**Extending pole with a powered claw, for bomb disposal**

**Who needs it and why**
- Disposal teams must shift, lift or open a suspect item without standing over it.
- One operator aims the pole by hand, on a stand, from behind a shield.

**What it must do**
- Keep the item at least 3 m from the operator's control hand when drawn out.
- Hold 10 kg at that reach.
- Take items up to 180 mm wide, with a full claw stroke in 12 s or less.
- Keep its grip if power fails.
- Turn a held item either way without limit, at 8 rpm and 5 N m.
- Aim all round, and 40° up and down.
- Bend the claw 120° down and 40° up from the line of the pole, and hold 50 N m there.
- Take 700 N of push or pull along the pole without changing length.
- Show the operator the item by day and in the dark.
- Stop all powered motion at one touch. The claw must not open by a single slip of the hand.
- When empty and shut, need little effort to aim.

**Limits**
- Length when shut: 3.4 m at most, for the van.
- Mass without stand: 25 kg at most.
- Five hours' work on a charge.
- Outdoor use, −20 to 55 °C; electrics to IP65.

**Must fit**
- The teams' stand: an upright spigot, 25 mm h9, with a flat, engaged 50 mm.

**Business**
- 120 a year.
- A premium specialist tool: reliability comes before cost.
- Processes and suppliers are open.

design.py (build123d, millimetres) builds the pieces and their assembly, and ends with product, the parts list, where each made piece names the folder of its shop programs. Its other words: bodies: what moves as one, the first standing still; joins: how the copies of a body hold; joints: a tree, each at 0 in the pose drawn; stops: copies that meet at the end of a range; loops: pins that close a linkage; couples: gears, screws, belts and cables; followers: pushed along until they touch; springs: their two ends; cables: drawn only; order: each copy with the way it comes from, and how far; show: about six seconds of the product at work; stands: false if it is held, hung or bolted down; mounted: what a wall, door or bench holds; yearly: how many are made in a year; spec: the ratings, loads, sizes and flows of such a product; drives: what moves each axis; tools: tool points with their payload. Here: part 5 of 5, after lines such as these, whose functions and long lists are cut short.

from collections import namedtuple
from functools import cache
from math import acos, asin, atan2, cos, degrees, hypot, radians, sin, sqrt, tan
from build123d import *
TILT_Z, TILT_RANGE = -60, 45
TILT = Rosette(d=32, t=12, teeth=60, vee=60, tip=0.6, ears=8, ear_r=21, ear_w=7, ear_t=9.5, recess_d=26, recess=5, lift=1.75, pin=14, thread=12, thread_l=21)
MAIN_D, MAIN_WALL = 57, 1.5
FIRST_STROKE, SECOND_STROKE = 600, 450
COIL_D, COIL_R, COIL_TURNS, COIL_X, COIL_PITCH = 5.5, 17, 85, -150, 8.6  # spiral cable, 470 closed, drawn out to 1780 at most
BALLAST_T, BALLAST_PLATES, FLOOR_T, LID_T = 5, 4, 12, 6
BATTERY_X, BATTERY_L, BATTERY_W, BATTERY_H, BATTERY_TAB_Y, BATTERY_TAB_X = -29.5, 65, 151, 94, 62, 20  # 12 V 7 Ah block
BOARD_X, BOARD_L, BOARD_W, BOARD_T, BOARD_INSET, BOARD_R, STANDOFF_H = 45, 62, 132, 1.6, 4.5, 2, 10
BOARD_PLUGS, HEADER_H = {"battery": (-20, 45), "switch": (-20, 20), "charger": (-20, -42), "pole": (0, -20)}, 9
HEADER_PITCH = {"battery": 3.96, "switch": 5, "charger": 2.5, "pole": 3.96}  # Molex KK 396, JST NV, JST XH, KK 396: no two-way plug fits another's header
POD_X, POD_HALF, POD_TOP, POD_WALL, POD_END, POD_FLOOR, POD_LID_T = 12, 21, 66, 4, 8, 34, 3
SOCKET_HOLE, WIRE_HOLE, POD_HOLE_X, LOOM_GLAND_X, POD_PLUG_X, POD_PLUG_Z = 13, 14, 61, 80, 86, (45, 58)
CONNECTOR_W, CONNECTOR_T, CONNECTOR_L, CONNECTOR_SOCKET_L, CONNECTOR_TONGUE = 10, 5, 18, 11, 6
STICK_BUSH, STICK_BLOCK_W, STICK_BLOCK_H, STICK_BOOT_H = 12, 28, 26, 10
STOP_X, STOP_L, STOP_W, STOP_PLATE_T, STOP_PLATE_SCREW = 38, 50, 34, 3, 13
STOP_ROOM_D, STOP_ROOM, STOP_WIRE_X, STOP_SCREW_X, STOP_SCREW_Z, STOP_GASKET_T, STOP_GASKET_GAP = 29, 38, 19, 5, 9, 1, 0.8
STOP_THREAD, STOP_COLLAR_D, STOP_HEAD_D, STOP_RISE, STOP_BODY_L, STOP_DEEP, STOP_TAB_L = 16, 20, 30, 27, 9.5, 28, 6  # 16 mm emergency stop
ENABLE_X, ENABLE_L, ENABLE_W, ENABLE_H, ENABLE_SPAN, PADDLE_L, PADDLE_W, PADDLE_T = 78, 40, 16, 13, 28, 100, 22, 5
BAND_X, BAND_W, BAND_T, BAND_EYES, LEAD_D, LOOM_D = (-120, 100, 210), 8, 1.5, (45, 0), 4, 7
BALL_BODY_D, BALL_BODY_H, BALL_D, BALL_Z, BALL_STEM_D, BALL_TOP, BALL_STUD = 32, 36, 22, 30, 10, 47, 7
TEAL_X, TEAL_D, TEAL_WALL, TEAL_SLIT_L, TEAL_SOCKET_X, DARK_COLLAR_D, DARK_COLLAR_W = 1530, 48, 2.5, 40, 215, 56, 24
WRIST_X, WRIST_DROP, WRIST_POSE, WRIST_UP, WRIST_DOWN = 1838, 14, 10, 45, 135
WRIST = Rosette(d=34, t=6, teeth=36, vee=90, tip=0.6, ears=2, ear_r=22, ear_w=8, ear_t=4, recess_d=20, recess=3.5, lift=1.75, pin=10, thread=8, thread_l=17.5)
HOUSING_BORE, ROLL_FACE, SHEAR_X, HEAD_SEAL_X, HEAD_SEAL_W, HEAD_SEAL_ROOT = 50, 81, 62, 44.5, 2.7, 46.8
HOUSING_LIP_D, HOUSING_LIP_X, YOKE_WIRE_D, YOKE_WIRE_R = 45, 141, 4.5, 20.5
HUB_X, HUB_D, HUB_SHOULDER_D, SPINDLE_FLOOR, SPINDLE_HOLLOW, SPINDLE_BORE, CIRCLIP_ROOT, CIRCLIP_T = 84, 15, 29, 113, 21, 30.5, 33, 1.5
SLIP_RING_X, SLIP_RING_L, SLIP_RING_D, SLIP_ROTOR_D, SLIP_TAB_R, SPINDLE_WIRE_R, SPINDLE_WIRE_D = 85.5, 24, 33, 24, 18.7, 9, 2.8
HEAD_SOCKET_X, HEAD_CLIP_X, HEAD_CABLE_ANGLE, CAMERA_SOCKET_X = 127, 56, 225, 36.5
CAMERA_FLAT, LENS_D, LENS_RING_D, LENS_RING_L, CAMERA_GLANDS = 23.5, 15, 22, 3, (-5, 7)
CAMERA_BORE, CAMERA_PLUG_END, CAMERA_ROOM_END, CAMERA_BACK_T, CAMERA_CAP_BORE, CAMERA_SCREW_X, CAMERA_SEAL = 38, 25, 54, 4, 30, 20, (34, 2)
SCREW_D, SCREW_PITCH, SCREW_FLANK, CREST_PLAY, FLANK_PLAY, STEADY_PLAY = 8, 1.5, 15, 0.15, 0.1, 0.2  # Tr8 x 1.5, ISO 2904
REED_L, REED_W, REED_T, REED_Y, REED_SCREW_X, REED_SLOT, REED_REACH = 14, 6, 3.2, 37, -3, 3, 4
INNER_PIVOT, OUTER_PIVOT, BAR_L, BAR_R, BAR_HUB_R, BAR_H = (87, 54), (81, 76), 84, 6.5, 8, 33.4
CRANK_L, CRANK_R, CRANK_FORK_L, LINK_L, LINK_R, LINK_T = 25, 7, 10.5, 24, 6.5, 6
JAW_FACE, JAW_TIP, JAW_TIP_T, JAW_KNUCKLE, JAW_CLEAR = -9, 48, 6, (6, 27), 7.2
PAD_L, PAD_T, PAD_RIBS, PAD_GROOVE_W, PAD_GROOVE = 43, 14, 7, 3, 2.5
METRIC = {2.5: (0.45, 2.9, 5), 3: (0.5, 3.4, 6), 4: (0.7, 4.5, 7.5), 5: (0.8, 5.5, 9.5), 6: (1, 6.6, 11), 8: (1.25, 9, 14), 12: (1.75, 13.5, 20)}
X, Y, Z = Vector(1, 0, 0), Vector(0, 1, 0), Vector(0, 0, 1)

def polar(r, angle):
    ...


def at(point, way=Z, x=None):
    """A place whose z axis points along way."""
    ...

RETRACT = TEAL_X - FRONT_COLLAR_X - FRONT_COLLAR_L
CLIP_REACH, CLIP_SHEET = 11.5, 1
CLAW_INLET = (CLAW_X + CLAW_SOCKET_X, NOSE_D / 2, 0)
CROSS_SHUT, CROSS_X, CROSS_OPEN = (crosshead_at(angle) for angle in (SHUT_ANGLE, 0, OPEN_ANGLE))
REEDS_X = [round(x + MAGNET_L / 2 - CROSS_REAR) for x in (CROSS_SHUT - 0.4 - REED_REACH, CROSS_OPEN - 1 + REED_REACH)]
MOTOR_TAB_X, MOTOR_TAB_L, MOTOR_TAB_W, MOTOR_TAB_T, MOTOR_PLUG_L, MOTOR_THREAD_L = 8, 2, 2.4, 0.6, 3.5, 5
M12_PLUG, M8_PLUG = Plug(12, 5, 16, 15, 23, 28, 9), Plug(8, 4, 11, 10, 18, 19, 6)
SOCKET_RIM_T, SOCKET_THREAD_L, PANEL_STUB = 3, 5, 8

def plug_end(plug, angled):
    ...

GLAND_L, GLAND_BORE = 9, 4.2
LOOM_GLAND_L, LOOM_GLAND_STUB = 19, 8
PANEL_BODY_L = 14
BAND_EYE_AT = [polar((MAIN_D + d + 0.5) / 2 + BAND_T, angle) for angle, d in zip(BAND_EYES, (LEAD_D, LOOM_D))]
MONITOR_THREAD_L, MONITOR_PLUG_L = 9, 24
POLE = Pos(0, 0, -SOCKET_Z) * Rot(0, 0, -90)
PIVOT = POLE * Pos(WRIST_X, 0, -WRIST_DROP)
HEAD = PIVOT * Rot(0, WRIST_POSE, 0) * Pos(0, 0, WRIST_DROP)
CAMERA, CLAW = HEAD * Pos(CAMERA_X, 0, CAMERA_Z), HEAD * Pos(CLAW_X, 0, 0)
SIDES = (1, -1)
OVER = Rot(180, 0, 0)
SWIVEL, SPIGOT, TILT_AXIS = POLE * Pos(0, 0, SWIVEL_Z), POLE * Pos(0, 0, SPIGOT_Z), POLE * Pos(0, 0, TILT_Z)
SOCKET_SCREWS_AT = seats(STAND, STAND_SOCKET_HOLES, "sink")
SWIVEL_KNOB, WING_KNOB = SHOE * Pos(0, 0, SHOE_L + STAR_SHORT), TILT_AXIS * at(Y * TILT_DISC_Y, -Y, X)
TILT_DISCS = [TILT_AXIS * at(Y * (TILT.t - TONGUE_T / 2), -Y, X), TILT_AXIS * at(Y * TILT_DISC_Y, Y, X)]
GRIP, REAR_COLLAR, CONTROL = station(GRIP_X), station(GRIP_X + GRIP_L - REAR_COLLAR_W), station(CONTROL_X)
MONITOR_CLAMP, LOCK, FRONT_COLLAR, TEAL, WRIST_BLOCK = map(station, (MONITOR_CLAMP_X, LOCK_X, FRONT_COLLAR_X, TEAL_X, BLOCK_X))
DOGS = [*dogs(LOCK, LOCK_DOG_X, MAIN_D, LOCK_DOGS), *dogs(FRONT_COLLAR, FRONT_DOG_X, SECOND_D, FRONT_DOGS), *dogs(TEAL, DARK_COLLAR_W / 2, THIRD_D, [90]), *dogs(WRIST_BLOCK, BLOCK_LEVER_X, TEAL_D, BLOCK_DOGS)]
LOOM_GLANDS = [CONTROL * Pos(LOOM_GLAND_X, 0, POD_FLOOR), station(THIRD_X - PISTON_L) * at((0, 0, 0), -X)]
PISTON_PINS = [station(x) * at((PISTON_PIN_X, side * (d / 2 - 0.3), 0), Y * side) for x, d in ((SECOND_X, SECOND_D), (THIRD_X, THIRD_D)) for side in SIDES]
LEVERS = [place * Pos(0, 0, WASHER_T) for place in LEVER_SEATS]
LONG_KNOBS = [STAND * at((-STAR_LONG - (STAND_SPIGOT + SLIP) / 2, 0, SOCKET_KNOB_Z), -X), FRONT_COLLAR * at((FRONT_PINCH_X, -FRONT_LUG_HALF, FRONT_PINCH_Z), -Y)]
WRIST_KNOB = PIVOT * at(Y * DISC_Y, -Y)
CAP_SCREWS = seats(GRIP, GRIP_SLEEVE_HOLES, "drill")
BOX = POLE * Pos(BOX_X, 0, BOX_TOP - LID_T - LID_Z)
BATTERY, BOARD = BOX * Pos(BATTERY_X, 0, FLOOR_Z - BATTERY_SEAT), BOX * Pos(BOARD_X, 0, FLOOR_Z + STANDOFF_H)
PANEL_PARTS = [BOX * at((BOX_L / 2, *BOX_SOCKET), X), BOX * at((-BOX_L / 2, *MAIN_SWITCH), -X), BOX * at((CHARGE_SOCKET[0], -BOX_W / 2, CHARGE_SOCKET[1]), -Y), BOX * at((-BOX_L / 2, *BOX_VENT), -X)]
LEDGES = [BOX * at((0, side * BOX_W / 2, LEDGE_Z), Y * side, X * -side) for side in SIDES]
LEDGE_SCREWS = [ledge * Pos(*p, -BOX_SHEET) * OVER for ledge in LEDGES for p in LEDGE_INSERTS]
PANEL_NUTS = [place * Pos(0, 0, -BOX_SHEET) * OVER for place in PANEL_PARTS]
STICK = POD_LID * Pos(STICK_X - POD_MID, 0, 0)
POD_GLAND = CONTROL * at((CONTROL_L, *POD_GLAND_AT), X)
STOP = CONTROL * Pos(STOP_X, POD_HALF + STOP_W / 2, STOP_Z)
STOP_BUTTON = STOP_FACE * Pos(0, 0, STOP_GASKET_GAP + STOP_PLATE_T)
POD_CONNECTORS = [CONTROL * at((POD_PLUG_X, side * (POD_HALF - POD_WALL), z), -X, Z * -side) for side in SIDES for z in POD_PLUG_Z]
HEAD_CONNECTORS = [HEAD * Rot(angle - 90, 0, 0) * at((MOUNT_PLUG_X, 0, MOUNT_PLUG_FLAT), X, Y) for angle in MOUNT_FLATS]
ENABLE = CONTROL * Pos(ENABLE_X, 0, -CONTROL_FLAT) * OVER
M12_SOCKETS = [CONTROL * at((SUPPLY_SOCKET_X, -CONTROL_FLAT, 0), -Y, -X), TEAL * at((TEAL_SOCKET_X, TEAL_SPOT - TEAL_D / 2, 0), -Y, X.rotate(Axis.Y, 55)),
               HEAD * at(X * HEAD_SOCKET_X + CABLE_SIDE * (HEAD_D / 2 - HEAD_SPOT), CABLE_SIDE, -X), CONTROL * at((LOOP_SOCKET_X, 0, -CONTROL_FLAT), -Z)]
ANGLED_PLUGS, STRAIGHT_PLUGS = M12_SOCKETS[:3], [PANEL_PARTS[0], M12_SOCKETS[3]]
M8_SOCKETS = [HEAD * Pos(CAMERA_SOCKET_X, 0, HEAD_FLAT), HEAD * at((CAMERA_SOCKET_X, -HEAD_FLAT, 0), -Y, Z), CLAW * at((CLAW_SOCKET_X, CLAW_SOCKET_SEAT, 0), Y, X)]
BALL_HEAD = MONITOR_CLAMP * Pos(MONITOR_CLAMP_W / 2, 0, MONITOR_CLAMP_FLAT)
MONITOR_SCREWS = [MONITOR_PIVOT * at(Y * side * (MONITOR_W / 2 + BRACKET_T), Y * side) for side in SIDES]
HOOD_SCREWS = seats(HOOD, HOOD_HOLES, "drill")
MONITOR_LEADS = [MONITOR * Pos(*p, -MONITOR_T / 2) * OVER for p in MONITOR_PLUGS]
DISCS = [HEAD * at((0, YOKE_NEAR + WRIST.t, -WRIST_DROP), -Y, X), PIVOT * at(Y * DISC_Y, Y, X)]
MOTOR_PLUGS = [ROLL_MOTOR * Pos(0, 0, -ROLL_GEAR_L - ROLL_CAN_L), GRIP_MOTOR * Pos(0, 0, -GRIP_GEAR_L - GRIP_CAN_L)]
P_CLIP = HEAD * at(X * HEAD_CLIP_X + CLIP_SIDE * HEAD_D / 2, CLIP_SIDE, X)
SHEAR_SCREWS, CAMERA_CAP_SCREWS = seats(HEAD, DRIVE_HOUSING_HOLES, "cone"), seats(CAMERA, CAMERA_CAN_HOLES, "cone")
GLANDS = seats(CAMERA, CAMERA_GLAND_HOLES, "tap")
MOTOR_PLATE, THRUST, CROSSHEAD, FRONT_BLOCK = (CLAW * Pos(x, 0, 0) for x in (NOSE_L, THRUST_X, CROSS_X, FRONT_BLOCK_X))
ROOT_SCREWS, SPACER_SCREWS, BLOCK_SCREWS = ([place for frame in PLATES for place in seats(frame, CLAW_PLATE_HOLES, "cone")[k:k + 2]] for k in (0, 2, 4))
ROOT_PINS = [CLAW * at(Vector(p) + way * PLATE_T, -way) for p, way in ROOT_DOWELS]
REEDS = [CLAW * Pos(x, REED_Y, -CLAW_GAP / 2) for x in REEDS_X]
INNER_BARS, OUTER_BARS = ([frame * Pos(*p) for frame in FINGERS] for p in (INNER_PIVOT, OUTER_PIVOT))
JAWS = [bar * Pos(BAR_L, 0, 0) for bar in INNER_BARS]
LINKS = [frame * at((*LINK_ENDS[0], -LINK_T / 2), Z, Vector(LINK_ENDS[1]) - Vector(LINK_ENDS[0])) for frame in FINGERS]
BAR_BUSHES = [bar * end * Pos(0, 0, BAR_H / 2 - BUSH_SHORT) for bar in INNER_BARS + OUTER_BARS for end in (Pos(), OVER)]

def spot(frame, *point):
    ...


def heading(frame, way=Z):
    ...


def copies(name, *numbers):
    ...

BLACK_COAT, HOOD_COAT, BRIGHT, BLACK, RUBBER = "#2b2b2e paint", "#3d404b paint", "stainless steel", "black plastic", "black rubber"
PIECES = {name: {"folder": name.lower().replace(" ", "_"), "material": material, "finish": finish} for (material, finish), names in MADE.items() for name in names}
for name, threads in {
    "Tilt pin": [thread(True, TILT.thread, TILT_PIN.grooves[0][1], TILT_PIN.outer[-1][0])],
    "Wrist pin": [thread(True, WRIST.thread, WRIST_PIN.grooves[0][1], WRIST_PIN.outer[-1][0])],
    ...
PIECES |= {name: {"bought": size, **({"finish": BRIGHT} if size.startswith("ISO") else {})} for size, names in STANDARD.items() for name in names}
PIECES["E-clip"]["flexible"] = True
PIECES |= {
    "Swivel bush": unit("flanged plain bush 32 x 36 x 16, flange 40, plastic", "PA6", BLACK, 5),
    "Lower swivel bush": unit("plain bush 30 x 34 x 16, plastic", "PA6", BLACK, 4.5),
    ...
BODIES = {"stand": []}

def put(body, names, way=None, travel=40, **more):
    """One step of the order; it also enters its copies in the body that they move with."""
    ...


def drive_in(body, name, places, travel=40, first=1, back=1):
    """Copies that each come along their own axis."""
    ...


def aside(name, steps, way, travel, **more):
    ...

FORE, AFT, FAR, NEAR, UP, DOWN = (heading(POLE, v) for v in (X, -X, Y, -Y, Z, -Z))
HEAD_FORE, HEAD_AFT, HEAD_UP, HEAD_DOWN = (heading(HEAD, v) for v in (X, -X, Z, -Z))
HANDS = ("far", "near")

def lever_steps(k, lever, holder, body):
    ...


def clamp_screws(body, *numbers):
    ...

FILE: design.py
def plugged(body, k, place, way):
    """A connector is plugged together, then laid on its seat."""
    return aside(f"connector {k}", [put(body, f"Lead socket-{k}"), put(body, f"Lead plug-{k}", heading(place), 10)], way, 35)


def finger_steps(k):
    hand, out = HANDS[k - 1], heading(CLAW, Y * SIDES[k - 1])
    inner, outer, jaw, link = (f"{hand} {part}" for part in ("inner bar", "outer bar", "jaw", "link"))
    pair, near = (2 * k - 1, 2 * k), 2 * (k - 1)
    return aside(f"{hand} finger", [
        put(jaw, f"Jaw-{k}"), put(jaw, copies("Jaw bush", *pair), HEAD_UP), put(jaw, f"Jaw pad-{k}", [-v for v in out]),
        *aside(inner, [put(inner, f"Inner finger bar-{k}"), *drive_in(inner, "Bar bush", BAR_BUSHES[near:near + 2], 12, near + 1)], HEAD_AFT, 40),
        *aside(outer, [put(outer, f"Outer finger bar-{k}"), *drive_in(outer, "Bar bush", BAR_BUSHES[near + 4:near + 6], 12, near + 5)], HEAD_AFT, 40),
        put([inner, outer], copies("Jaw pin", *pair), HEAD_UP, 50), put([inner, outer], copies("E-clip", near + 5, near + 6), HEAD_FORE, 12),
        *aside(link, [put(link, f"Drive link-{k}"), put(link, copies("Link bush", *pair), HEAD_UP, 12)], HEAD_AFT, 30),
        put(inner, f"Link pin-{2 * k}", HEAD_UP), put(inner, f"E-clip-{near + 10}", HEAD_FORE, 12),
    ], out, 40) + [put("crosshead", f"Link pin-{2 * k - 1}", HEAD_UP), put("crosshead", f"E-clip-{near + 9}", HEAD_FORE, 11)]


MOUNT_STEPS = [
    put("stand", "Swivel housing-1"), put("stand", "Lower swivel bush-1", UP, 60), put("stand", "Swivel bush-1", UP), put("spigot", "Swivel spigot-1", UP, 70),
    put("spigot", "Spigot washer-1", DOWN, 50), put("spigot", "Spigot screw, thread lock-1", DOWN, 60), put("stand", "Stand socket-1", DOWN), *drive_in("stand", "Socket screw", SOCKET_SCREWS_AT, 50),
    *drive_in("stand", "Lock knob", LONG_KNOBS[:1]), *aside("swivel lock", [put("stand", "Lock boss-1"), put("stand", "Lock shoe-1", FAR, 12)], NEAR, 20), put("swivel lock", "Swivel knob-1", NEAR),
    put("spigot", "Tilt disc-1", NEAR),
]
BOX_STEPS = [
    put("pole", "Box floor-1"), *[put("pole", f"Ballast plate-{k}", DOWN) for k in range(BALLAST_PLATES, 0, -1)], put("pole", "Box gasket-1", UP), put("pole", copies("Box post", 1, 2, 3, 4), UP),
    put("pole", copies("Ballast screw", 1, 2, 3, 4), DOWN, 50),
    put("pole", copies("Standoff", 1, 2, 3, 4), UP, 130), put("pole", "Control board-1", UP, 130), put("pole", copies("Board screw", 1, 2, 3, 4), UP, 130),
    put("pole", "Battery-1", UP, 130), put("pole", "Battery bar-1", UP), put("pole", copies("Battery screw", 1, 2), UP, 140),
    *aside("shell", [put("pole", "Box front shell-1"), put("pole", "Box rear shell-1", AFT), *drive_in("pole", "Box ledge", LEDGES), *drive_in("pole", "Ledge screw", LEDGE_SCREWS), put("pole", "Drain plug-1", NEAR)], UP, 130),
    put("pole", "Box socket-1", FORE), put("pole", ["Main switch-1", "Breather vent-1"], AFT), put("pole", "Charge socket-1", NEAR), *drive_in("pole", "Panel nut", PANEL_NUTS, 16), put("pole", "Box gasket-2", UP),
    *aside("lid", [put("pole", "Box lid-1"), put("pole", "Hanger-1", UP), put("pole", copies("Bonded seal", 1, 2, 3), DOWN), put("pole", copies("Hanger screw", 1, 2, 3), DOWN)], UP, 40), put("pole", copies("Lid screw", 1, 2, 3, 4), UP),
]
STOP_STEPS = [
    put("pole", "Stop plate-1"), put("pole", ["Emergency stop-1", "Emergency stop button-1"], FORE), put("pole", "Stop lock ring-1", AFT), put("pole", "Stop contacts-1", AFT),
]
CONTROL_STEPS = [
    put("pole", "Control clamp-1", AFT, 260), put("pole", ["Control clamp screw-1", "Control clamp knob-1"], UP), put("pole", ["Pod cable bush-1", "Loom gland-1"], UP, 45), put("pole", "M12 socket-1", NEAR), put("pole", "M12 socket-4", DOWN),
    put("pole", "Enable wire bush-1", DOWN), *aside("enable", [put("pole", ["Enable switch-1", "Enable paddle-1"])], DOWN, 30), put("pole", copies("Enable screw", 1, 2), DOWN),
    put("pole", "Stop wire bush-1", FAR), *aside("stop housing", [put("pole", "Stop housing-1"), put("pole", "Stop housing O-ring-1", NEAR)], FAR, 40), put("pole", copies("Stop housing screw, thread lock", 1, 2), FAR),
    put("pole", "Stop gasket-1", FORE), put("pole", "Pod gland-1", FORE), *aside("emergency stop", STOP_STEPS, FORE, 50), put("pole", copies("Stop plate screw", 1, 2, 3, 4), FORE, 11),
    *[step for k, place in enumerate(POD_CONNECTORS, 1) for step in plugged("pole", k, place, UP)],
    put("pole", "Pod gasket-1", UP), *aside("joystick", [put("pole", "Pod lid-1"), put("pole", "Joystick-1", DOWN), put("pole", "Joystick nut-1", UP), put("pole", "Joystick handle-1", UP)], UP, 40),
    put("pole", copies("Pod screw", 1, 2), UP),
]
MONITOR_STEPS = [
    put(["pole", "monitor"], ["Ball head-1", "Ball head stem-1"], UP), put("monitor", "Monitor post-1", UP), put("monitor", "Monitor bracket-1", UP), put("monitor", "Bracket screw-1", UP),
    put("monitor", ["Monitor-1", "Monitor screen-1", "Monitor button-1", *copies("Monitor plug", 1, 2)], UP, 80), *drive_in("monitor", "Monitor screw", MONITOR_SCREWS),
    put("monitor", "Hood-1", UP, 80), *drive_in("monitor", "Hood screw", HOOD_SCREWS),
]
CAMERA_STEPS = [
    put("head", "Camera can-1"), put("head", "Camera window-1", HEAD_AFT, 70), put("head", "Camera module-1", HEAD_AFT, 60),
    *aside("camera cap", [put("head", "Camera cap-1"), put("head", "Camera O-ring-1", HEAD_FORE)], HEAD_AFT, 30), *drive_in("head", "Camera cap screw, thread lock", CAMERA_CAP_SCREWS),
    put("head", "Camera bracket-1", HEAD_DOWN), put("head", copies("Camera screw, thread lock", 1, 2), HEAD_DOWN),
]
# The sockets of the head go in while it is open. Their leads reach out of it, are plugged there, and wind round the wire guard or lie in the spindle as it shuts.
YOKE_STEPS = [
    put("head", "Yoke-1"), *drive_in("head", "M8 socket", M8_SOCKETS[:2], 12), put("head", "Housing O-ring-1", HEAD_FORE, 50), put("head", "Toothed disc-1", NEAR),
    *aside("roll motor", [put("head", "Motor mount-1"), put(["head", "claw"], ["Roll motor-1", "Roll motor shaft-1"], HEAD_AFT), put("head", copies("Motor screw, thread lock", 1, 2, 3, 4), HEAD_FORE), put("head", "Motor plug-1", HEAD_AFT)], HEAD_FORE, 80),
    put("head", copies("Mount screw, thread lock", 1, 2, 3), HEAD_FORE, 50),
    *[step for k, place in enumerate(HEAD_CONNECTORS, 5) for step in plugged("head", k, place, heading(place, Y))],
]
GRIP_STEPS = [
    put("claw", "Motor plate-1"), put("claw", copies("Thrust dowel", 1, 2), HEAD_FORE), put(["claw", "grip screw"], ["Grip motor-1", "Grip motor shaft-1"], HEAD_AFT), put("claw", copies("Motor screw, thread lock", 5, 6, 7, 8), HEAD_FORE),
    put("claw", "Thrust bearing-1", HEAD_FORE), put("grip screw", "Lead screw-1", HEAD_FORE), put("grip screw", "Set screw, thread lock-1", HEAD_UP), put("claw", "Thrust bearing-2", HEAD_FORE, 90),
    *aside("thrust cap", [put("claw", "Thrust cap-1"), put("claw", "Screw seal-1", HEAD_FORE)], HEAD_FORE, 90), put("claw", "Motor plug-2", HEAD_AFT),
]
SPINDLE_STEPS = [
    put("claw", "Spindle-1"), *drive_in("claw", "Root dowel", ROOT_PINS), *drive_in("claw", "M8 socket", M8_SOCKETS[2:], 12, 3),
    *aside("bearing cap", [put("head", "Bearing cap-1"), put("head", "Lip seal-1", HEAD_FORE)], HEAD_AFT, 90),
    put(["head", "claw"], ["Front bearing outer ring-1", "Front bearing inner ring-1"], HEAD_AFT, 70), put("claw", "Circlip-1", HEAD_AFT, 65),
    put(["head", "claw"], ["Rear bearing outer ring-1", "Rear bearing inner ring-1"], HEAD_AFT), put(["head", "claw"], ["Slip ring stator-1", "Slip ring rotor-1"], HEAD_AFT),
    *aside("grip drive", GRIP_STEPS, HEAD_FORE, 90), put("claw", copies("Thrust cap screw, thread lock", 1, 2, 3, 4), HEAD_FORE, 100),
]
HEAD_STEPS = [
    put("head", "Drive housing-1"), put("head", "Wire guard-1", HEAD_AFT, 100), *drive_in("head", "M12 socket", M12_SOCKETS[2:3], 20, 3),
    *aside("spindle", SPINDLE_STEPS, HEAD_FORE, 85), *aside("roll drive", YOKE_STEPS, HEAD_AFT, 85), *drive_in("head", "Shear screw, thread lock", SHEAR_SCREWS),
    *aside("crosshead", [put("crosshead", "Crosshead-1"), put("crosshead", "Lead nut-1", HEAD_FORE), put("crosshead", "Magnet-1", HEAD_AFT)], HEAD_FORE, 54, lead=SCREW_PITCH, at=spot(THRUST)),
    put("claw", copies("Guide pin", 1, 2), HEAD_FORE, 75),
    *finger_steps(1), *finger_steps(2), *aside("front block", [put("claw", "Front block-1"), put("claw", "Screw bush-1", HEAD_AFT)], HEAD_FORE, 20),
    *aside("lower plate", [put("claw", "Claw plate-2"), put("claw", copies("Limit switch", 1, 2), HEAD_UP), put("claw", copies("Limit switch screw", 1, 2), HEAD_UP),
                           put("claw", copies("Claw spacer", 1, 2), HEAD_UP), put("claw", copies("Spacer screw, thread lock", 3, 4), HEAD_DOWN)], HEAD_DOWN, 70),
    put("claw", "Claw plate-1", HEAD_UP), put("claw", copies("Plate pin", 1, 2, 3, 4), HEAD_UP, 60), put("claw", copies("E-clip", 1, 2, 3, 4), HEAD_FORE, 12),
    put("claw", copies("Spacer screw, thread lock", 1, 2), HEAD_UP), *drive_in("claw", "Root screw, thread lock", ROOT_SCREWS), *drive_in("claw", "Block screw, thread lock", BLOCK_SCREWS),
    *aside("camera", CAMERA_STEPS, HEAD_UP, 30), put("head", copies("Camera foot screw, thread lock", 1, 2), HEAD_UP, 12), put("head", copies("Cable gland", 1, 2), HEAD_AFT, 15),
    put("head", "Lamp plug-1", HEAD_UP, 10), put("head", "Camera plug-1", NEAR, 12), put("claw", "Limit switch plug-1", FAR, 12),
    *drive_in("head", "Angled plug", ANGLED_PLUGS[2:], 20, 3), put("head", "P-clip-1", heading(P_CLIP)), put("head", "P-clip screw, thread lock-1", heading(P_CLIP)),
]
ORDER = [
    put("second stage", "Second tube-1"), put("second stage", "First stop ring-1", AFT, 400), put("second stage", "First piston-1", AFT), *drive_in("second stage", "Piston pin", PISTON_PINS[:2]),
    put("pole", "Main tube-1", AFT, 1000),
    *aside("lock sleeve", [put("pole", "Lock sleeve-1"), put("pole", "First wiper-1", AFT, 120), put("pole", "First guide bush-1", AFT, 120)], FORE, 150),
    *drive_in("pole", "Dog screw, thread lock", DOGS[:3]), put("pole", "Key screw, thread lock-1", FAR), *lever_steps(2, "Short lever-2", "pole", "first lock"),
    *aside("third tube", [put("third stage", "Third tube-1"), put("third stage", "Second stop ring-1", AFT, 180), put("third stage", "Second piston-1", AFT), *drive_in("third stage", "Piston pin", PISTON_PINS[2:], first=3),
                          put("third stage", "Loom gland-2", AFT)], FORE, 690),
    *aside("front collar", [put("second stage", "Front collar-1"), put("second stage", "Second wiper-1", AFT, 60), put("second stage", "Second guide bush-1", AFT, 60)], FORE, 350),
    *drive_in("second stage", "Dog screw, thread lock", DOGS[3:6], first=4), put("second stage", "Key screw, thread lock-2", FAR), put("second lock", "Lock knob-2", NEAR, 50),
    put("pole", copies("Stay stud", 1, 2), AFT), put("pole", copies("Stay ferrule", 7, 8), AFT), put("pole", copies("Stay", 3, 4), AFT), put("pole", copies("Tie stud", 1, 2), AFT),
    put("pole", copies("Stay ferrule", 5, 6), AFT, 300), put("pole", "Front coupling collar-1", AFT, 1480), put("pole", "Coupling sleeve-1", AFT, 1450),
    put("pole", "Rear coupling collar-1", AFT, 1260), put("pole", copies("Stay ferrule", 3, 4), AFT), put("pole", copies("Stay", 1, 2), AFT), put("pole", copies("Stay ferrule", 1, 2), AFT),
    put("pole", "Monitor clamp-1", AFT, 950), put("pole", copies("Stay screw", 1, 2), AFT, 60), clamp_screws("pole", 3, 4, 5),
    put("pole", copies("Cable band", 2, 3), in_place="tied"), put("pole", "Tail bush-1", AFT, 100), put("pole", "Saddle-1", AFT, 690), clamp_screws("pole", 1, 2),
    put("pole", "Cable band-1", in_place="tied"),
    *CONTROL_STEPS, put("pole", "Tail tube-1", AFT, 100),
    put("pole", "Rear collar-1", AFT, 240), put("pole", "Grip sleeve-1", AFT, 240), put("pole", "Rear cap-1", AFT), *drive_in("pole", "Cap screw", CAP_SCREWS), *lever_steps(1, "Short lever-1", "pole", "pole"),
    *aside("battery box", BOX_STEPS, DOWN, 70), put("pole", "Hanger bolt-1", NEAR, 80),
    *aside("swivel mount", MOUNT_STEPS, DOWN, 50), put("pole", "Tilt pin-1", FAR, 70), put("pole", "Tilt spring-1", NEAR), put("tilt disc", "Tilt disc-2", NEAR), put("tilt lock", "Wing knob-1", NEAR), *MONITOR_STEPS,
    put("third stage", "Front tube collar-1", FORE, 120), put("third stage", "Front tube-1", FORE, 120), *drive_in("third stage", "Dog screw, thread lock", DOGS[6:7], first=7), clamp_screws("third stage", 6), put("third stage", "M12 socket-2", NEAR),
    put("third stage", "Wrist block-1", FORE, 50), *drive_in("third stage", "Dog screw, thread lock", DOGS[7:], first=8), *lever_steps(3, "Long lever-1", "third stage", "third stage"),
    *aside("head", HEAD_STEPS, FORE, 80), put("third stage", "Wrist pin-1", FAR, 80), put("third stage", "Disc spring-1", NEAR), put("wrist disc", "Toothed disc-2", NEAR), put("wrist lock", "Lobed knob-1", NEAR),
    put("third stage", "Angled plug-2", NEAR), put("pole", "Angled plug-1", NEAR), *drive_in("pole", "Straight plug", STRAIGHT_PLUGS, 20),
]


def joint(name, kind, on, frame, way, span=None, moves=None, **more):
    return {"name": name, "type": kind, "on": on, "moves": moves or name, "at": spot(frame), "axis": heading(frame, way), **({"range": [round(v, 2) for v in span]} if span else {}), **more}


def lock(name, on, frame, m, turns):
    """A knob or lever that is undone by so many turns."""
    # the range is the turn that frees the axis; nothing stops the knob there, and turned further it comes off
    return joint(name, "screw", on, frame, Z, (0, 360 * turns), pitch=METRIC[m][0])


def finger_joints(k):
    hand = HANDS[k]
    return [joint(f"{hand} inner bar", "hinge", "claw", INNER_BARS[k], Z), joint(f"{hand} outer bar", "hinge", "claw", OUTER_BARS[k], Z),
            joint(f"{hand} jaw", "hinge", f"{hand} inner bar", JAWS[k], Z), joint(f"{hand} link", "hinge", "crosshead", LINKS[k] * Pos(0, 0, LINK_T / 2), Z)]


def finger_loops(k):
    hand = HANDS[k]
    return [{"between": [f"{hand} link", f"{hand} inner bar"], "at": spot(INNER_BARS[k], 0, -CRANK_L), "axis": HEAD_UP}, {"between": [f"{hand} jaw", f"{hand} outer bar"], "at": spot(OUTER_BARS[k], BAR_L), "axis": HEAD_UP}]


TILT_TURNS, WRIST_TURNS = (disc.lift / METRIC[disc.thread][0] for disc in (TILT, WRIST))
GRIP_SHUT, GRIP_OPEN = round(CROSS_SHUT - CROSS_X, 2), round(CROSS_OPEN - CROSS_X, 2)
JOINTS = [
    lock("swivel lock", "stand", SWIVEL_KNOB, 6, 0.5),
    joint("swivel", "hinge", "stand", SPIGOT, Z, moves="spigot", after={"swivel lock": 180}, holds_by=["Lock shoe-1", "Swivel spigot-1"]),
    # The toothed discs hold the drawn-out pole with its rated load, 375 N m, in steps of 6 degrees; one turn of the knob parts them
    joint("tilt", "hinge", "spigot", TILT_AXIS, Y, (-TILT_RANGE, TILT_RANGE), "pole", after={"tilt lock": 360 * TILT_TURNS}, holds_by=["Tilt disc-2", "Tilt disc-1"]),
    lock("tilt lock", "pole", WING_KNOB, TILT.thread, TILT_TURNS),
    joint("tilt disc", "slide", "pole", WING_KNOB, Z, (0, TILT.lift)),
    # the ball itself turns all round; the range is what the two leads of the monitor allow
    {**joint("monitor", "ball", "pole", BALL_HEAD * Pos(0, 0, BALL_Z), Z, holds_by=["Ball head-1", "Ball head stem-1"]), "range": {"tilt": [-20, 20], "lean": [-20, 20], "turn": [-45, 45]}},
    lock("first lock", "pole", LEVERS[1], 6, 0.2),
    joint("first extension", "slide", "pole", LOCK, X, (0, FIRST_STROKE), "second stage", after={"first lock": 72}, holds_by=["First guide bush-1", "Second tube-1"]),
    lock("second lock", "second stage", LONG_KNOBS[1], 6, 1),
    joint("second extension", "slide", "second stage", FRONT_COLLAR, X, (-RETRACT, SECOND_STROKE), "third stage", after={"second lock": 360}, holds_by=["Second guide bush-1", "Third tube-1"]),
    lock("wrist lock", "third stage", WRIST_KNOB, WRIST.thread, WRIST_TURNS),
    joint("wrist disc", "slide", "third stage", WRIST_KNOB, Z, (0, WRIST.lift)),
    joint("wrist pitch", "hinge", "third stage", PIVOT, Y, (-WRIST_UP - WRIST_POSE, WRIST_DOWN - WRIST_POSE), "head", after={"wrist lock": 360 * WRIST_TURNS}, holds_by=["Toothed disc-2", "Toothed disc-1"]),
    joint("claw roll", "hinge", "head", CLAW, X, moves="claw"),
    joint("grip screw", "hinge", "claw", THRUST, X),
    joint("grip", "slide", "claw", CROSSHEAD, X, (GRIP_SHUT, GRIP_OPEN), "crosshead"),
    *finger_joints(0), *finger_joints(1),
]
JOINS = [
    *[[bush, "Swivel housing-1", "press"] for bush in ("Swivel bush-1", "Lower swivel bush-1")], ["Tilt pin-1", "Saddle-1", "press"], ["Wrist pin-1", "Wrist block-1", "press"],
    *[[f"{collar}-1", "Main tube-1", "clamp"] for collar in ("Saddle", "Control clamp", "Monitor clamp", "Rear coupling collar", "Front coupling collar")], *[[f"Cable band-{k}", "Main tube-1", "clamp"] for k in (1, 2, 3)],
    ["Grip sleeve-1", "Tail tube-1", "clamp"], ["Rear collar-1", "Grip sleeve-1", "clamp"], ["Front tube collar-1", "Front tube-1", "clamp"], ["Front tube-1", "Third tube-1", "clamp"], ["Wrist block-1", "Front tube-1", "clamp"],
    ["Tail bush-1", "Main tube-1", "glue"], ["Tail bush-1", "Tail tube-1", "glue"], ["First stop ring-1", "Second tube-1", "glue"], ["Second stop ring-1", "Third tube-1", "glue"],
    *[[f"Piston pin-{k}", tube, "press"] for k, tube in enumerate(["Second tube-1"] * 2 + ["Third tube-1"] * 2, 1)],
    ["Box front shell-1", "Box rear shell-1", "weld"], ["Drain plug-1", "Box rear shell-1", "press"], ["Camera window-1", "Camera can-1", "glue"], ["Camera module-1", "Camera can-1", "glue"], ["Wire guard-1", "Drive housing-1", "glue"],
    *[[f"Lead socket-{k}", seat, "glue"] for k, seat in enumerate(["Control clamp-1"] * 4 + ["Motor mount-1"] * 2, 1)], ["Motor plug-1", "Roll motor-1", "press"], ["Motor plug-2", "Grip motor-1", "press"],
    ["Rear bearing inner ring-1", "Spindle-1", "press"], ["Front bearing inner ring-1", "Spindle-1", "press"], ["Lip seal-1", "Bearing cap-1", "press"],
    *[[f"{bush} bush-1", "Control clamp-1", "press"] for bush in ("Pod cable", "Stop wire", "Enable wire")], *[[f"Root dowel-{k}", "Spindle-1", "press"] for k in (1, 2, 3, 4)], *[[f"Thrust dowel-{k}", "Motor plate-1", "press"] for k in (1, 2)], ["Screw seal-1", "Thrust cap-1", "press"],
    ["Slip ring rotor-1", "Spindle-1", "glue"], ["Lead nut-1", "Crosshead-1", "press"], ["Magnet-1", "Crosshead-1", "glue"], ["Screw bush-1", "Front block-1", "press"],
    *[[f"Guide pin-{k}", "Thrust cap-1", "press"] for k in (1, 2)], *[[f"Jaw pad-{k}", f"Jaw-{k}", "glue"] for k in (1, 2)],
    *[[f"{bush}-{2 * k - j + skip}", f"{seat}-{k}", "press"] for bush, seat, skip in (("Bar bush", "Inner finger bar", 0), ("Bar bush", "Outer finger bar", 4), ("Link bush", "Drive link", 0), ("Jaw bush", "Jaw", 0)) for k in (1, 2) for j in (1, 0)],
]


def via(body, frame, *points):
    return [(body, Vector(spot(frame, *p)), None) for p in points]


def leaving(body, place, way=1):
    """A point that the cable passes along the z axis of its place."""
    return [(body, Vector(spot(place)), Vector(heading(place)) * way)]


def entering(body, place):
    return leaving(body, place, -1)


def cable(d, finish, *runs):
    stops = [stop for run in runs for stop in run]
    points = [p for _, p, _ in stops]
    steps = [(b - a).normalized() for a, b in zip(points, points[1:])]
    ways = [way or (before + after).normalized() for (_, _, way), before, after in zip(stops, steps[:1] + steps, steps + steps[-1:])]
    return {"d": d, "finish": finish, "through": [[body, [round(v, 2) for v in p], [round(v, 3) for v in way]] for (body, p, _), way in zip(stops, ways)]}


def about_head(*points):
    """Points (station, radius, angle) in the drive housing."""
    return [(x, *polar(r, angle)) for x, r, angle in points]


def header(name, pin=0):
    return entering("pole", BOARD * Pos(*BOARD_PLUGS[name], BOARD_T + HEADER_H) * Pos(0, pin * HEADER_PITCH[name] / 2, 0))


def behind(place, depth):
    return place * Pos(0, 0, -depth) * OVER


def through_pod_floor(x, y):
    return [stop for z in (MAIN_D / 2 - 3, POD_FLOOR + 1) for stop in leaving("pole", CONTROL * Pos(POD_HOLE_X + x, y, z))]

def into_plug(body, place):
    return entering(body, place * Pos(0, CONNECTOR_T / 2, CONNECTOR_L))


def into_socket(body, place, x=0):
    return leaving(body, place * Pos(x, CONNECTOR_T / 2, 0))


def out_of_socket(body, place, x=0):
    return entering(body, place * Pos(x, CONNECTOR_T / 2, 0))


def wound(start, end, r, first, last):
    """Slack that lies round the axis of the head, between two stations and two angles."""
    count = round(abs(last - first) / 40)
    return about_head(*[(start + (end - start) * k / count, r, first + (last - first) * k / count) for k in range(count + 1)])


RED_WIRE, POLES = "red rubber", ((1, "red rubber"), (-1, RUBBER))
SUPPLY_LEADS = leaving("pole", behind(M12_SOCKETS[0], M12_PLUG.stub))
VIDEO_LINK, STOP_LINK, LOOM_LINK, STICK_LINK = POD_CONNECTORS
YOKE_LINK, CLAW_LINK = HEAD_CONNECTORS
HEAD_INLET = via("head", M12_SOCKETS[2], (0, 0, -M12_PLUG.stub))
THROUGH_YOKE = about_head((ROLL_FACE, YOKE_WIRE_R + 0.3, 90), (70, YOKE_WIRE_R, 90), (41, YOKE_WIRE_R, 90))
COIL = [(COIL_X + COIL_PITCH * k / 4, *polar(COIL_R, 90 + 90 * k)) for k in range(4 * COIL_TURNS + 1)]
UPPER_EYE, LOWER_EYE = BAND_EYE_AT
LEAD_ENDS = [place * Pos(0, 0, MONITOR_PLUG_L) for place in MONITOR_LEADS]

# Supply: the battery gives 12 V, 7 Ah, through a 10 A fuse and the main switch; the charge socket has its own fuse and diode.
#   Motor rail, 12 V, 3.6 A: through relay K1 and the soft-start switch Q1, in series, to the two bridges.
#   Control feed, 12 V, fused 0.5 A: to joystick, paddle, stop and limit switches. Their lines are live to act, so a cut or earthed core stops the claw.
#   Video rail, 12 V, 1 A, fused and filtered: monitor (loop cable), camera and its lamps (coiled loom, wrist cable, M8 leads).
# Emergency stop: one contact feeds the coil of K1, the other the gate of Q1. The controller U4 reads both lines and the rail between them, and locks out if they differ.
# Roll motor: bridge U2, held to 1.1 A (8 N m), fused 1.5 A; one pin and 0.25 mm2 a lead in the supply cable, coiled loom and wrist cable.
# Grip motor: bridge Q3 to Q6 with driver U3, held to 2.5 A (1 N m, 1200 N, 160 N a pad), fused 3 A; two pins and 0.5 mm2 a lead, then the slip ring and 0.34 mm2 in the head.
#   U4 reads each motor's current, and switches it off after half a second at its limit until the stick is let go.
# Joystick: four contacts, each to an input of U4. The paddle has its own line, and is needed only to open the claw.
# Limit switches: in series on one line, through the slip ring. The video signal runs from the camera to the monitor's video lead.
# There are no brakes, encoders or fans: the lead screw locks itself, and the roll gearbox holds by its friction, its motor shorted by U2 or by K1.
# The coiled loom (2 x 0.5, 2 x 0.25, 5 x 0.14 mm2) is held by a gland at each end. Every lead of the pole is plugged under the pod's lid, and potted in its bush.
CABLES = [
    *[cable(2.5, colour, leaving("pole", BATTERY * Pos(side * BATTERY_TAB_X, BATTERY_TAB_Y, BATTERY_H + 5)), via("pole", BOX, (side * 20 - 19, 60 + side * 2, 138), (25, 48 + side * 3, 118 - side * 3)), header("battery", side)) for side, colour in POLES],
    *[cable(2.5, RED_WIRE, leaving("pole", behind(PANEL_PARTS[1], PANEL_BODY_L) * Pos(side * 2, 0, 0)), via("pole", BOX, (0, 24 + side * 2, 134), (25, 20 + side * 2, 105)), header("switch", side)) for side in SIDES],
    *[cable(2, colour, leaving("pole", behind(PANEL_PARTS[2], PANEL_BODY_L) * Pos(side * 2, 0, 0)), via("pole", BOX, (0, -46 + side * 2, 134), (25, -42 + side * 2, 105)), header("charger", side)) for side, colour in POLES],
    cable(6, RUBBER, leaving("pole", BOARD * Pos(*BOARD_PLUGS["pole"], BOARD_T + HEADER_H)), via("pole", BOX, (45, -24, 108)), entering("pole", behind(PANEL_PARTS[0], PANEL_STUB))),
    # supply cable, loop cable and video lead
    cable(LOOM_D, RUBBER, leaving("pole", STRAIGHT_PLUGS[0] * plug_end(M12_PLUG, False)), via("pole", POLE, (-730, -33, -57), (-662, -39, -33), (-594, -45, -9)), entering("pole", ANGLED_PLUGS[0] * plug_end(M12_PLUG, True))),
    cable(LOOM_D, RUBBER, leaving("pole", STRAIGHT_PLUGS[1] * plug_end(M12_PLUG, False)), via("pole", POLE, (-466, 0, -108), (-428, 2, -126), (-378, 5, -128), (-315, 10, -109), (-253, 20, -64), (-190, 30, -19)),
          *[leaving("pole", POLE * at((BAND_X[0] + end, *LOWER_EYE), X)) for end in (-BAND_W, BAND_W)], via("pole", POLE, (-34, 41, 0), (34, 41, 0)),
          *[leaving("pole", POLE * at((x + end, *LOWER_EYE), X)) for x in BAND_X[1:] for end in (-BAND_W, BAND_W)],
          via("pole", POLE, (262, 36, -18), (312, 47, -38), (355, 50, 2), (398, 54, 38), (410, 52, 74)), entering("monitor", LEAD_ENDS[1])),
    cable(LEAD_D, RUBBER, leaving("pole", POD_GLAND * Pos(0, 0, -POD_END)), leaving("pole", POD_GLAND * Pos(0, 0, GLAND_L)),
          via("pole", POLE, (-265, 15, 33)), leaving("pole", POLE * at((BAND_X[0], *UPPER_EYE), X)), via("pole", POLE, (0, 31, 31)), *[leaving("pole", POLE * at((x, *UPPER_EYE), X)) for x in BAND_X[1:]], via("pole", POLE, (310, 28, 29), (385, 33, 44), (424, 32, 78)), entering("monitor", LEAD_ENDS[0])),
    # in the control clamp: from the sockets and the paddle to the four connectors, and on to joystick, stop and video lead
    cable(3.5, RUBBER, SUPPLY_LEADS, via("pole", CONTROL, (24, -10, 2), (52, -4, 10)), through_pod_floor(-2, -3), via("pole", CONTROL, (61, -11, 43.5)), into_plug("pole", LOOM_LINK)),
    cable(2.5, RUBBER, SUPPLY_LEADS, via("pole", CONTROL, (22, -8, -3), (56, -2, 6)), through_pod_floor(2.5, -2.5), via("pole", CONTROL, (66, -4, 54), (78, -6, 62), (88, -8, 60), (89.5, -12.5, 58.5)), into_socket("pole", STICK_LINK)),
    cable(2, RED_WIRE, SUPPLY_LEADS, via("pole", CONTROL, (20, -10, 5), (54, 1, 12)), through_pod_floor(3, 1.5), via("pole", CONTROL, (66, 3, 54), (78, 6, 62), (88, 8, 60), (89.5, 12.5, 58.5)), into_socket("pole", STOP_LINK)),
    cable(2, RUBBER, leaving("pole", behind(M12_SOCKETS[3], M12_PLUG.stub)), via("pole", CONTROL, (36, 1, -8), (54, 4, 8)), through_pod_floor(-0.5, 4), via("pole", CONTROL, (62, 11, 43)), into_plug("pole", VIDEO_LINK)),
    cable(2.4, RUBBER, entering("pole", ENABLE), via("pole", CONTROL, (ENABLE_X - 3, 0, -12), (60, 1, 6)), through_pod_floor(-3.5, 1.5), via("pole", CONTROL, (58, -5, 50), (62, -12, 56)), into_plug("pole", STICK_LINK)),
    cable(2.2, RUBBER, leaving("pole", STICK * at((STICK_BLOCK_W / 2, -9, -10), X)), into_plug("pole", STICK_LINK)),  # four contacts
    cable(1.2, RED_WIRE, leaving("pole", STICK * at((STICK_BLOCK_W / 2, -6, -8), X)), into_plug("pole", STICK_LINK)),  # their common feed
    *[cable(1.8, RED_WIRE, leaving("pole", behind(STOP_BUTTON * Pos(4.4 * side, 6.6 * side, 0), STOP_DEEP + STOP_TAB_L)), via("pole", STOP, (STOP_WIRE_X - 3, -9, 2 * side)),
            entering("pole", STOP * at((STOP_WIRE_X, -STOP_W / 2, 1.5 * side), Y)), via("pole", CONTROL, (59, 13, 51 + 1.5 * side), (63, 12, 57)), into_plug("pole", STOP_LINK)) for side in SIDES],
    cable(1.6, RUBBER, entering("pole", POD_GLAND * Pos(0, 0, -POD_END)), via("pole", CONTROL, (89.5, 11.5, 44)), into_socket("pole", VIDEO_LINK)),
    cable(3.5, RUBBER, leaving("pole", LOOM_GLANDS[0] * Pos(0, 0, LOOM_GLAND_L)), via("pole", CONTROL, (85, -3, 57.5), (89.5, -7, 52), (89.5, -12, 46.5)), into_socket("pole", LOOM_LINK)),
    cable(1.6, RUBBER, leaving("pole", LOOM_GLANDS[0] * Pos(0, 0, LOOM_GLAND_L)), via("pole", CONTROL, (85, 3, 57.5), (89.5, 8, 53), (89.5, 12.5, 48.5)), into_socket("pole", VIDEO_LINK, 2)),
    # coiled loom in the tubes, and the wrist cable
    cable(COIL_D, RUBBER, *[entering("pole", LOOM_GLANDS[0] * Pos(0, 0, z)) for z in (LOOM_GLAND_L, -LOOM_GLAND_STUB)], via("pole", CONTROL, (LOOM_GLAND_X + 18, 0, 4), (LOOM_GLAND_X + 57, -8, 10)), via("pole", POLE, (COIL_X - 25, -8, 10), *COIL),
          *[entering("third stage", LOOM_GLANDS[1] * Pos(0, 0, z)) for z in (LOOM_GLAND_L, -LOOM_GLAND_STUB)], via("third stage", TEAL, (0, 0, 0), (TEAL_SOCKET_X - 22, 0, 0)), entering("third stage", behind(M12_SOCKETS[1], M12_PLUG.stub))),
    cable(LOOM_D, RUBBER, leaving("third stage", ANGLED_PLUGS[1] * plug_end(M12_PLUG, True)), via("third stage", PIVOT, (-48, -42, -44), (-5, -36, -52)),
          *[leaving("head", P_CLIP * at((x, CLIP_REACH, LOOM_D / 2 + CLIP_SHEET), X)) for x in (-6, 6)], entering("head", ANGLED_PLUGS[2] * plug_end(M12_PLUG, True))),
    # in the head: two bundles of leads wind round the wire guard to their connectors
    cable(3, RUBBER, HEAD_INLET, via("head", HEAD, *wound(129, 131, 22.7, 250, 405), *about_head((127, 22.7, 78), (117, 23, 90))), into_plug("head", YOKE_LINK)),
    cable(3, RUBBER, HEAD_INLET, via("head", HEAD, *wound(125, 125, 22.7, 250, 525), *about_head((122.5, 22.8, 197), (114, 23, 210))), into_plug("head", CLAW_LINK)),
    *[cable(1.2, colour, out_of_socket("head", CLAW_LINK, side * 1.5), via("head", HEAD, *about_head((84.5, 22.3, 202 - side), (86.5, 23.4, 186), (93 + side, 22.6, 180), (96 + 2 * side, SLIP_RING_D / 2, 180)))) for side, colour in POLES],
    cable(1.6, RUBBER, out_of_socket("head", CLAW_LINK, 3.5), via("head", HEAD, *about_head((83, 22.3, 204), (85, 23.4, 187), (97, 22.8, 180), (103, SLIP_RING_D / 2, 180)))),
    *[cable(1, colour, out_of_socket("head", YOKE_LINK, side * 0.6), via("head", HEAD, *THROUGH_YOKE, *about_head((CAMERA_SOCKET_X, 17, 90), (32, 12.85, 90 - side * 4), (22, 12.85, 90 - side * 30), (13, 12.85, 90 - side * 55), (10, 10.5, 90 - side * 70))),
            via("head", MOTOR_PLUGS[0], (side * MOTOR_TAB_X, 2, -MOTOR_PLUG_L / 2))) for side, colour in POLES],
    cable(1.4, RUBBER, out_of_socket("head", YOKE_LINK), via("head", HEAD, *THROUGH_YOKE), entering("head", behind(M8_SOCKETS[0], M8_PLUG.stub))),
    cable(1.4, RUBBER, out_of_socket("head", YOKE_LINK), via("head", HEAD, *THROUGH_YOKE, *about_head((38.5, 18.5, 92), (40, 14.6, 112), (40, 14.4, 145), (39, 16, 172))), entering("head", behind(M8_SOCKETS[1], M8_PLUG.stub))),
    cable(3, RUBBER, leaving("head", M8_SOCKETS[0] * plug_end(M8_PLUG, False)), entering("head", GLANDS[0] * Pos(0, 0, GLAND_L)), via("head", CAMERA, (CAMERA_PLUG_END + 1, 0, CAMERA_GLANDS[0]))),
    cable(LEAD_D, RUBBER, leaving("head", M8_SOCKETS[1] * plug_end(M8_PLUG, True)), via("head", HEAD, (28, -38, 50), (21, -21, 72), (30, -4, 79)), entering("head", GLANDS[1] * Pos(0, 0, GLAND_L)), via("head", CAMERA, (CAMERA_PLUG_END + 1, 0, CAMERA_GLANDS[1]))),
    # in the claw: the motor's leads have a turn and a half of slack, so that it is plugged outside the spindle
    *[cable(1.2, colour, *[leaving("claw", HEAD * at((x, 0.6, side * SPINDLE_WIRE_R), X)) for x in (SLIP_RING_X + SLIP_RING_L, SPINDLE_FLOOR)], via("claw", HEAD, *wound(114.3, 117.3, 8, 40 + 90 * side, 510 + 90 * side)),
            via("claw", MOTOR_PLUGS[1], (-side * MOTOR_TAB_X, 0, -MOTOR_PLUG_L))) for side, colour in POLES],
    *[cable(1, RUBBER, *[leaving("claw", HEAD * at((x, -0.6, side * SPINDLE_WIRE_R), X)) for x in (SLIP_RING_X + SLIP_RING_L, SPINDLE_FLOOR)],
            via("claw", HEAD, *about_head((118, 9.7, 50 * side), (121, 11.5, 25 * side), (122, 14.5, 12 * side), (130, 14.6, 4 * side), (158, 14.6, 3 * side), (CLAW_INLET[0] - 3, 14.7, 3 * side), (CLAW_INLET[0], 18.5, 2 * side))),
            entering("claw", behind(M8_SOCKETS[2], M8_PLUG.stub))) for side in SIDES],
    *[cable(2, RUBBER, leaving("claw", M8_SOCKETS[2] * plug_end(M8_PLUG, True)), via("claw", CLAW, *points), entering("claw", place * at((0, REED_W / 2, REED_T / 2), Y)))
      for place, points in zip(REEDS, ([(44, 44, -6), (REEDS_X[0] + 1, 45, -14)], [(45, 43, -3), (56, 46, -14), (REEDS_X[1] - 8, 44, -15.5)]))],
]

product = {
    "name": "Telescopic bomb disposal manipulator",
    "yearly": 120,
    "pieces": PIECES,
    "bodies": BODIES,
    "joins": JOINS,
    "joints": JOINTS,
    "stops": [
        *[{"joint": "tilt", "at": side * TILT_RANGE, "between": ["Saddle-1", "Swivel spigot-1"]} for side in SIDES],
        {"joint": "first extension", "at": 0, "between": ["Front collar-1", "Lock sleeve-1"]}, {"joint": "first extension", "at": FIRST_STROKE, "between": ["First stop ring-1", "First guide bush-1"]},
        {"joint": "second extension", "at": -RETRACT, "between": ["Front tube collar-1", "Front collar-1"]}, {"joint": "second extension", "at": SECOND_STROKE, "between": ["Second stop ring-1", "Second guide bush-1"]},
        {"joint": "grip", "at": GRIP_SHUT, "between": ["Jaw pad-1", "Jaw pad-2"]}, {"joint": "grip", "at": GRIP_OPEN, "between": ["Crosshead-1", "Front block-1"]},
    ],
    "loops": [*finger_loops(0), *finger_loops(1)],
    "couples": [{"follows": "grip screw", "drive": "grip", "ratio": -360 / SCREW_PITCH, "between": ["Lead screw-1", "Lead nut-1"]}],
    "followers": [{"joint": "tilt disc", "between": ["Tilt disc-2", "Wing knob-1"], "toward": 1}, {"joint": "wrist disc", "between": ["Toothed disc-2", "Lobed knob-1"], "toward": 1}],
    "springs": [{"copy": copy, "from": [slider, spot(discs[1], 0, 0, disc.t - disc.recess)], "to": [holder, spot(discs[0], 0, 0, disc.t - disc.recess)]}
                for copy, slider, holder, discs, disc in (("Tilt spring-1", "tilt disc", "spigot", TILT_DISCS, TILT), ("Disc spring-1", "wrist disc", "head", DISCS, WRIST))],
    "drives": [
        {"joint": "claw roll", "by": ["Roll motor-1", "Roll motor shaft-1"], "rated": 5, "peak": 8, "speed": 48, "brake": False},
        {"joint": "grip", "by": ["Grip motor-1", "Grip motor shaft-1"], "rated": 1000, "peak": 1200, "speed": 3.75, "brake": False},
    ],
    "tools": [{"on": "Front block-1", "at": spot(JAWS[0], JAW_TIP - PAD_L / 2, -INNER_PIVOT[1]), "payload_kg": 10}],
    "cables": CABLES,
    "order": ORDER,
    "show": [
        {"move": {"swivel lock": 180, "tilt lock": 360 * TILT_TURNS, "first lock": 72, "second lock": 360, "wrist lock": 360 * WRIST_TURNS}, "seconds": 0.4},
        {"move": {"first extension": FIRST_STROKE, "second extension": SECOND_STROKE, "swivel": -20, "tilt": 14, "wrist pitch": 40, "grip": GRIP_OPEN}, "seconds": 1.8},
        {"move": {"claw roll": 90}, "seconds": 0.7},
        {"move": {"grip": GRIP_SHUT / 2}, "seconds": 0.8},
        {"move": {"tilt": -6, "swivel": 25, "claw roll": 180}, "seconds": 1.3},
        {"move": {"first extension": 0, "second extension": 0, "swivel": 0, "tilt": 0, "wrist pitch": 0, "grip": 0, "claw roll": 360}, "seconds": 1.5},
    ],
    "stands": False,
    "mounted": ["Stand socket-1"],  # on the spigot of a stand, which Lock knob-1 bears on
    "spec": {"grams": 20000, "volts": 12, "watts": 15, "ip": 65, "run_hours": 5, "use": "outdoor", "celsius": [-20, 55],
             "loads": [{"joint": "tilt", "newton_metres": 375}, {"joint": "wrist pitch", "newton_metres": 50}, *[{"joint": f"{stage} extension", "newtons": 700} for stage in ("first", "second")]]},
}
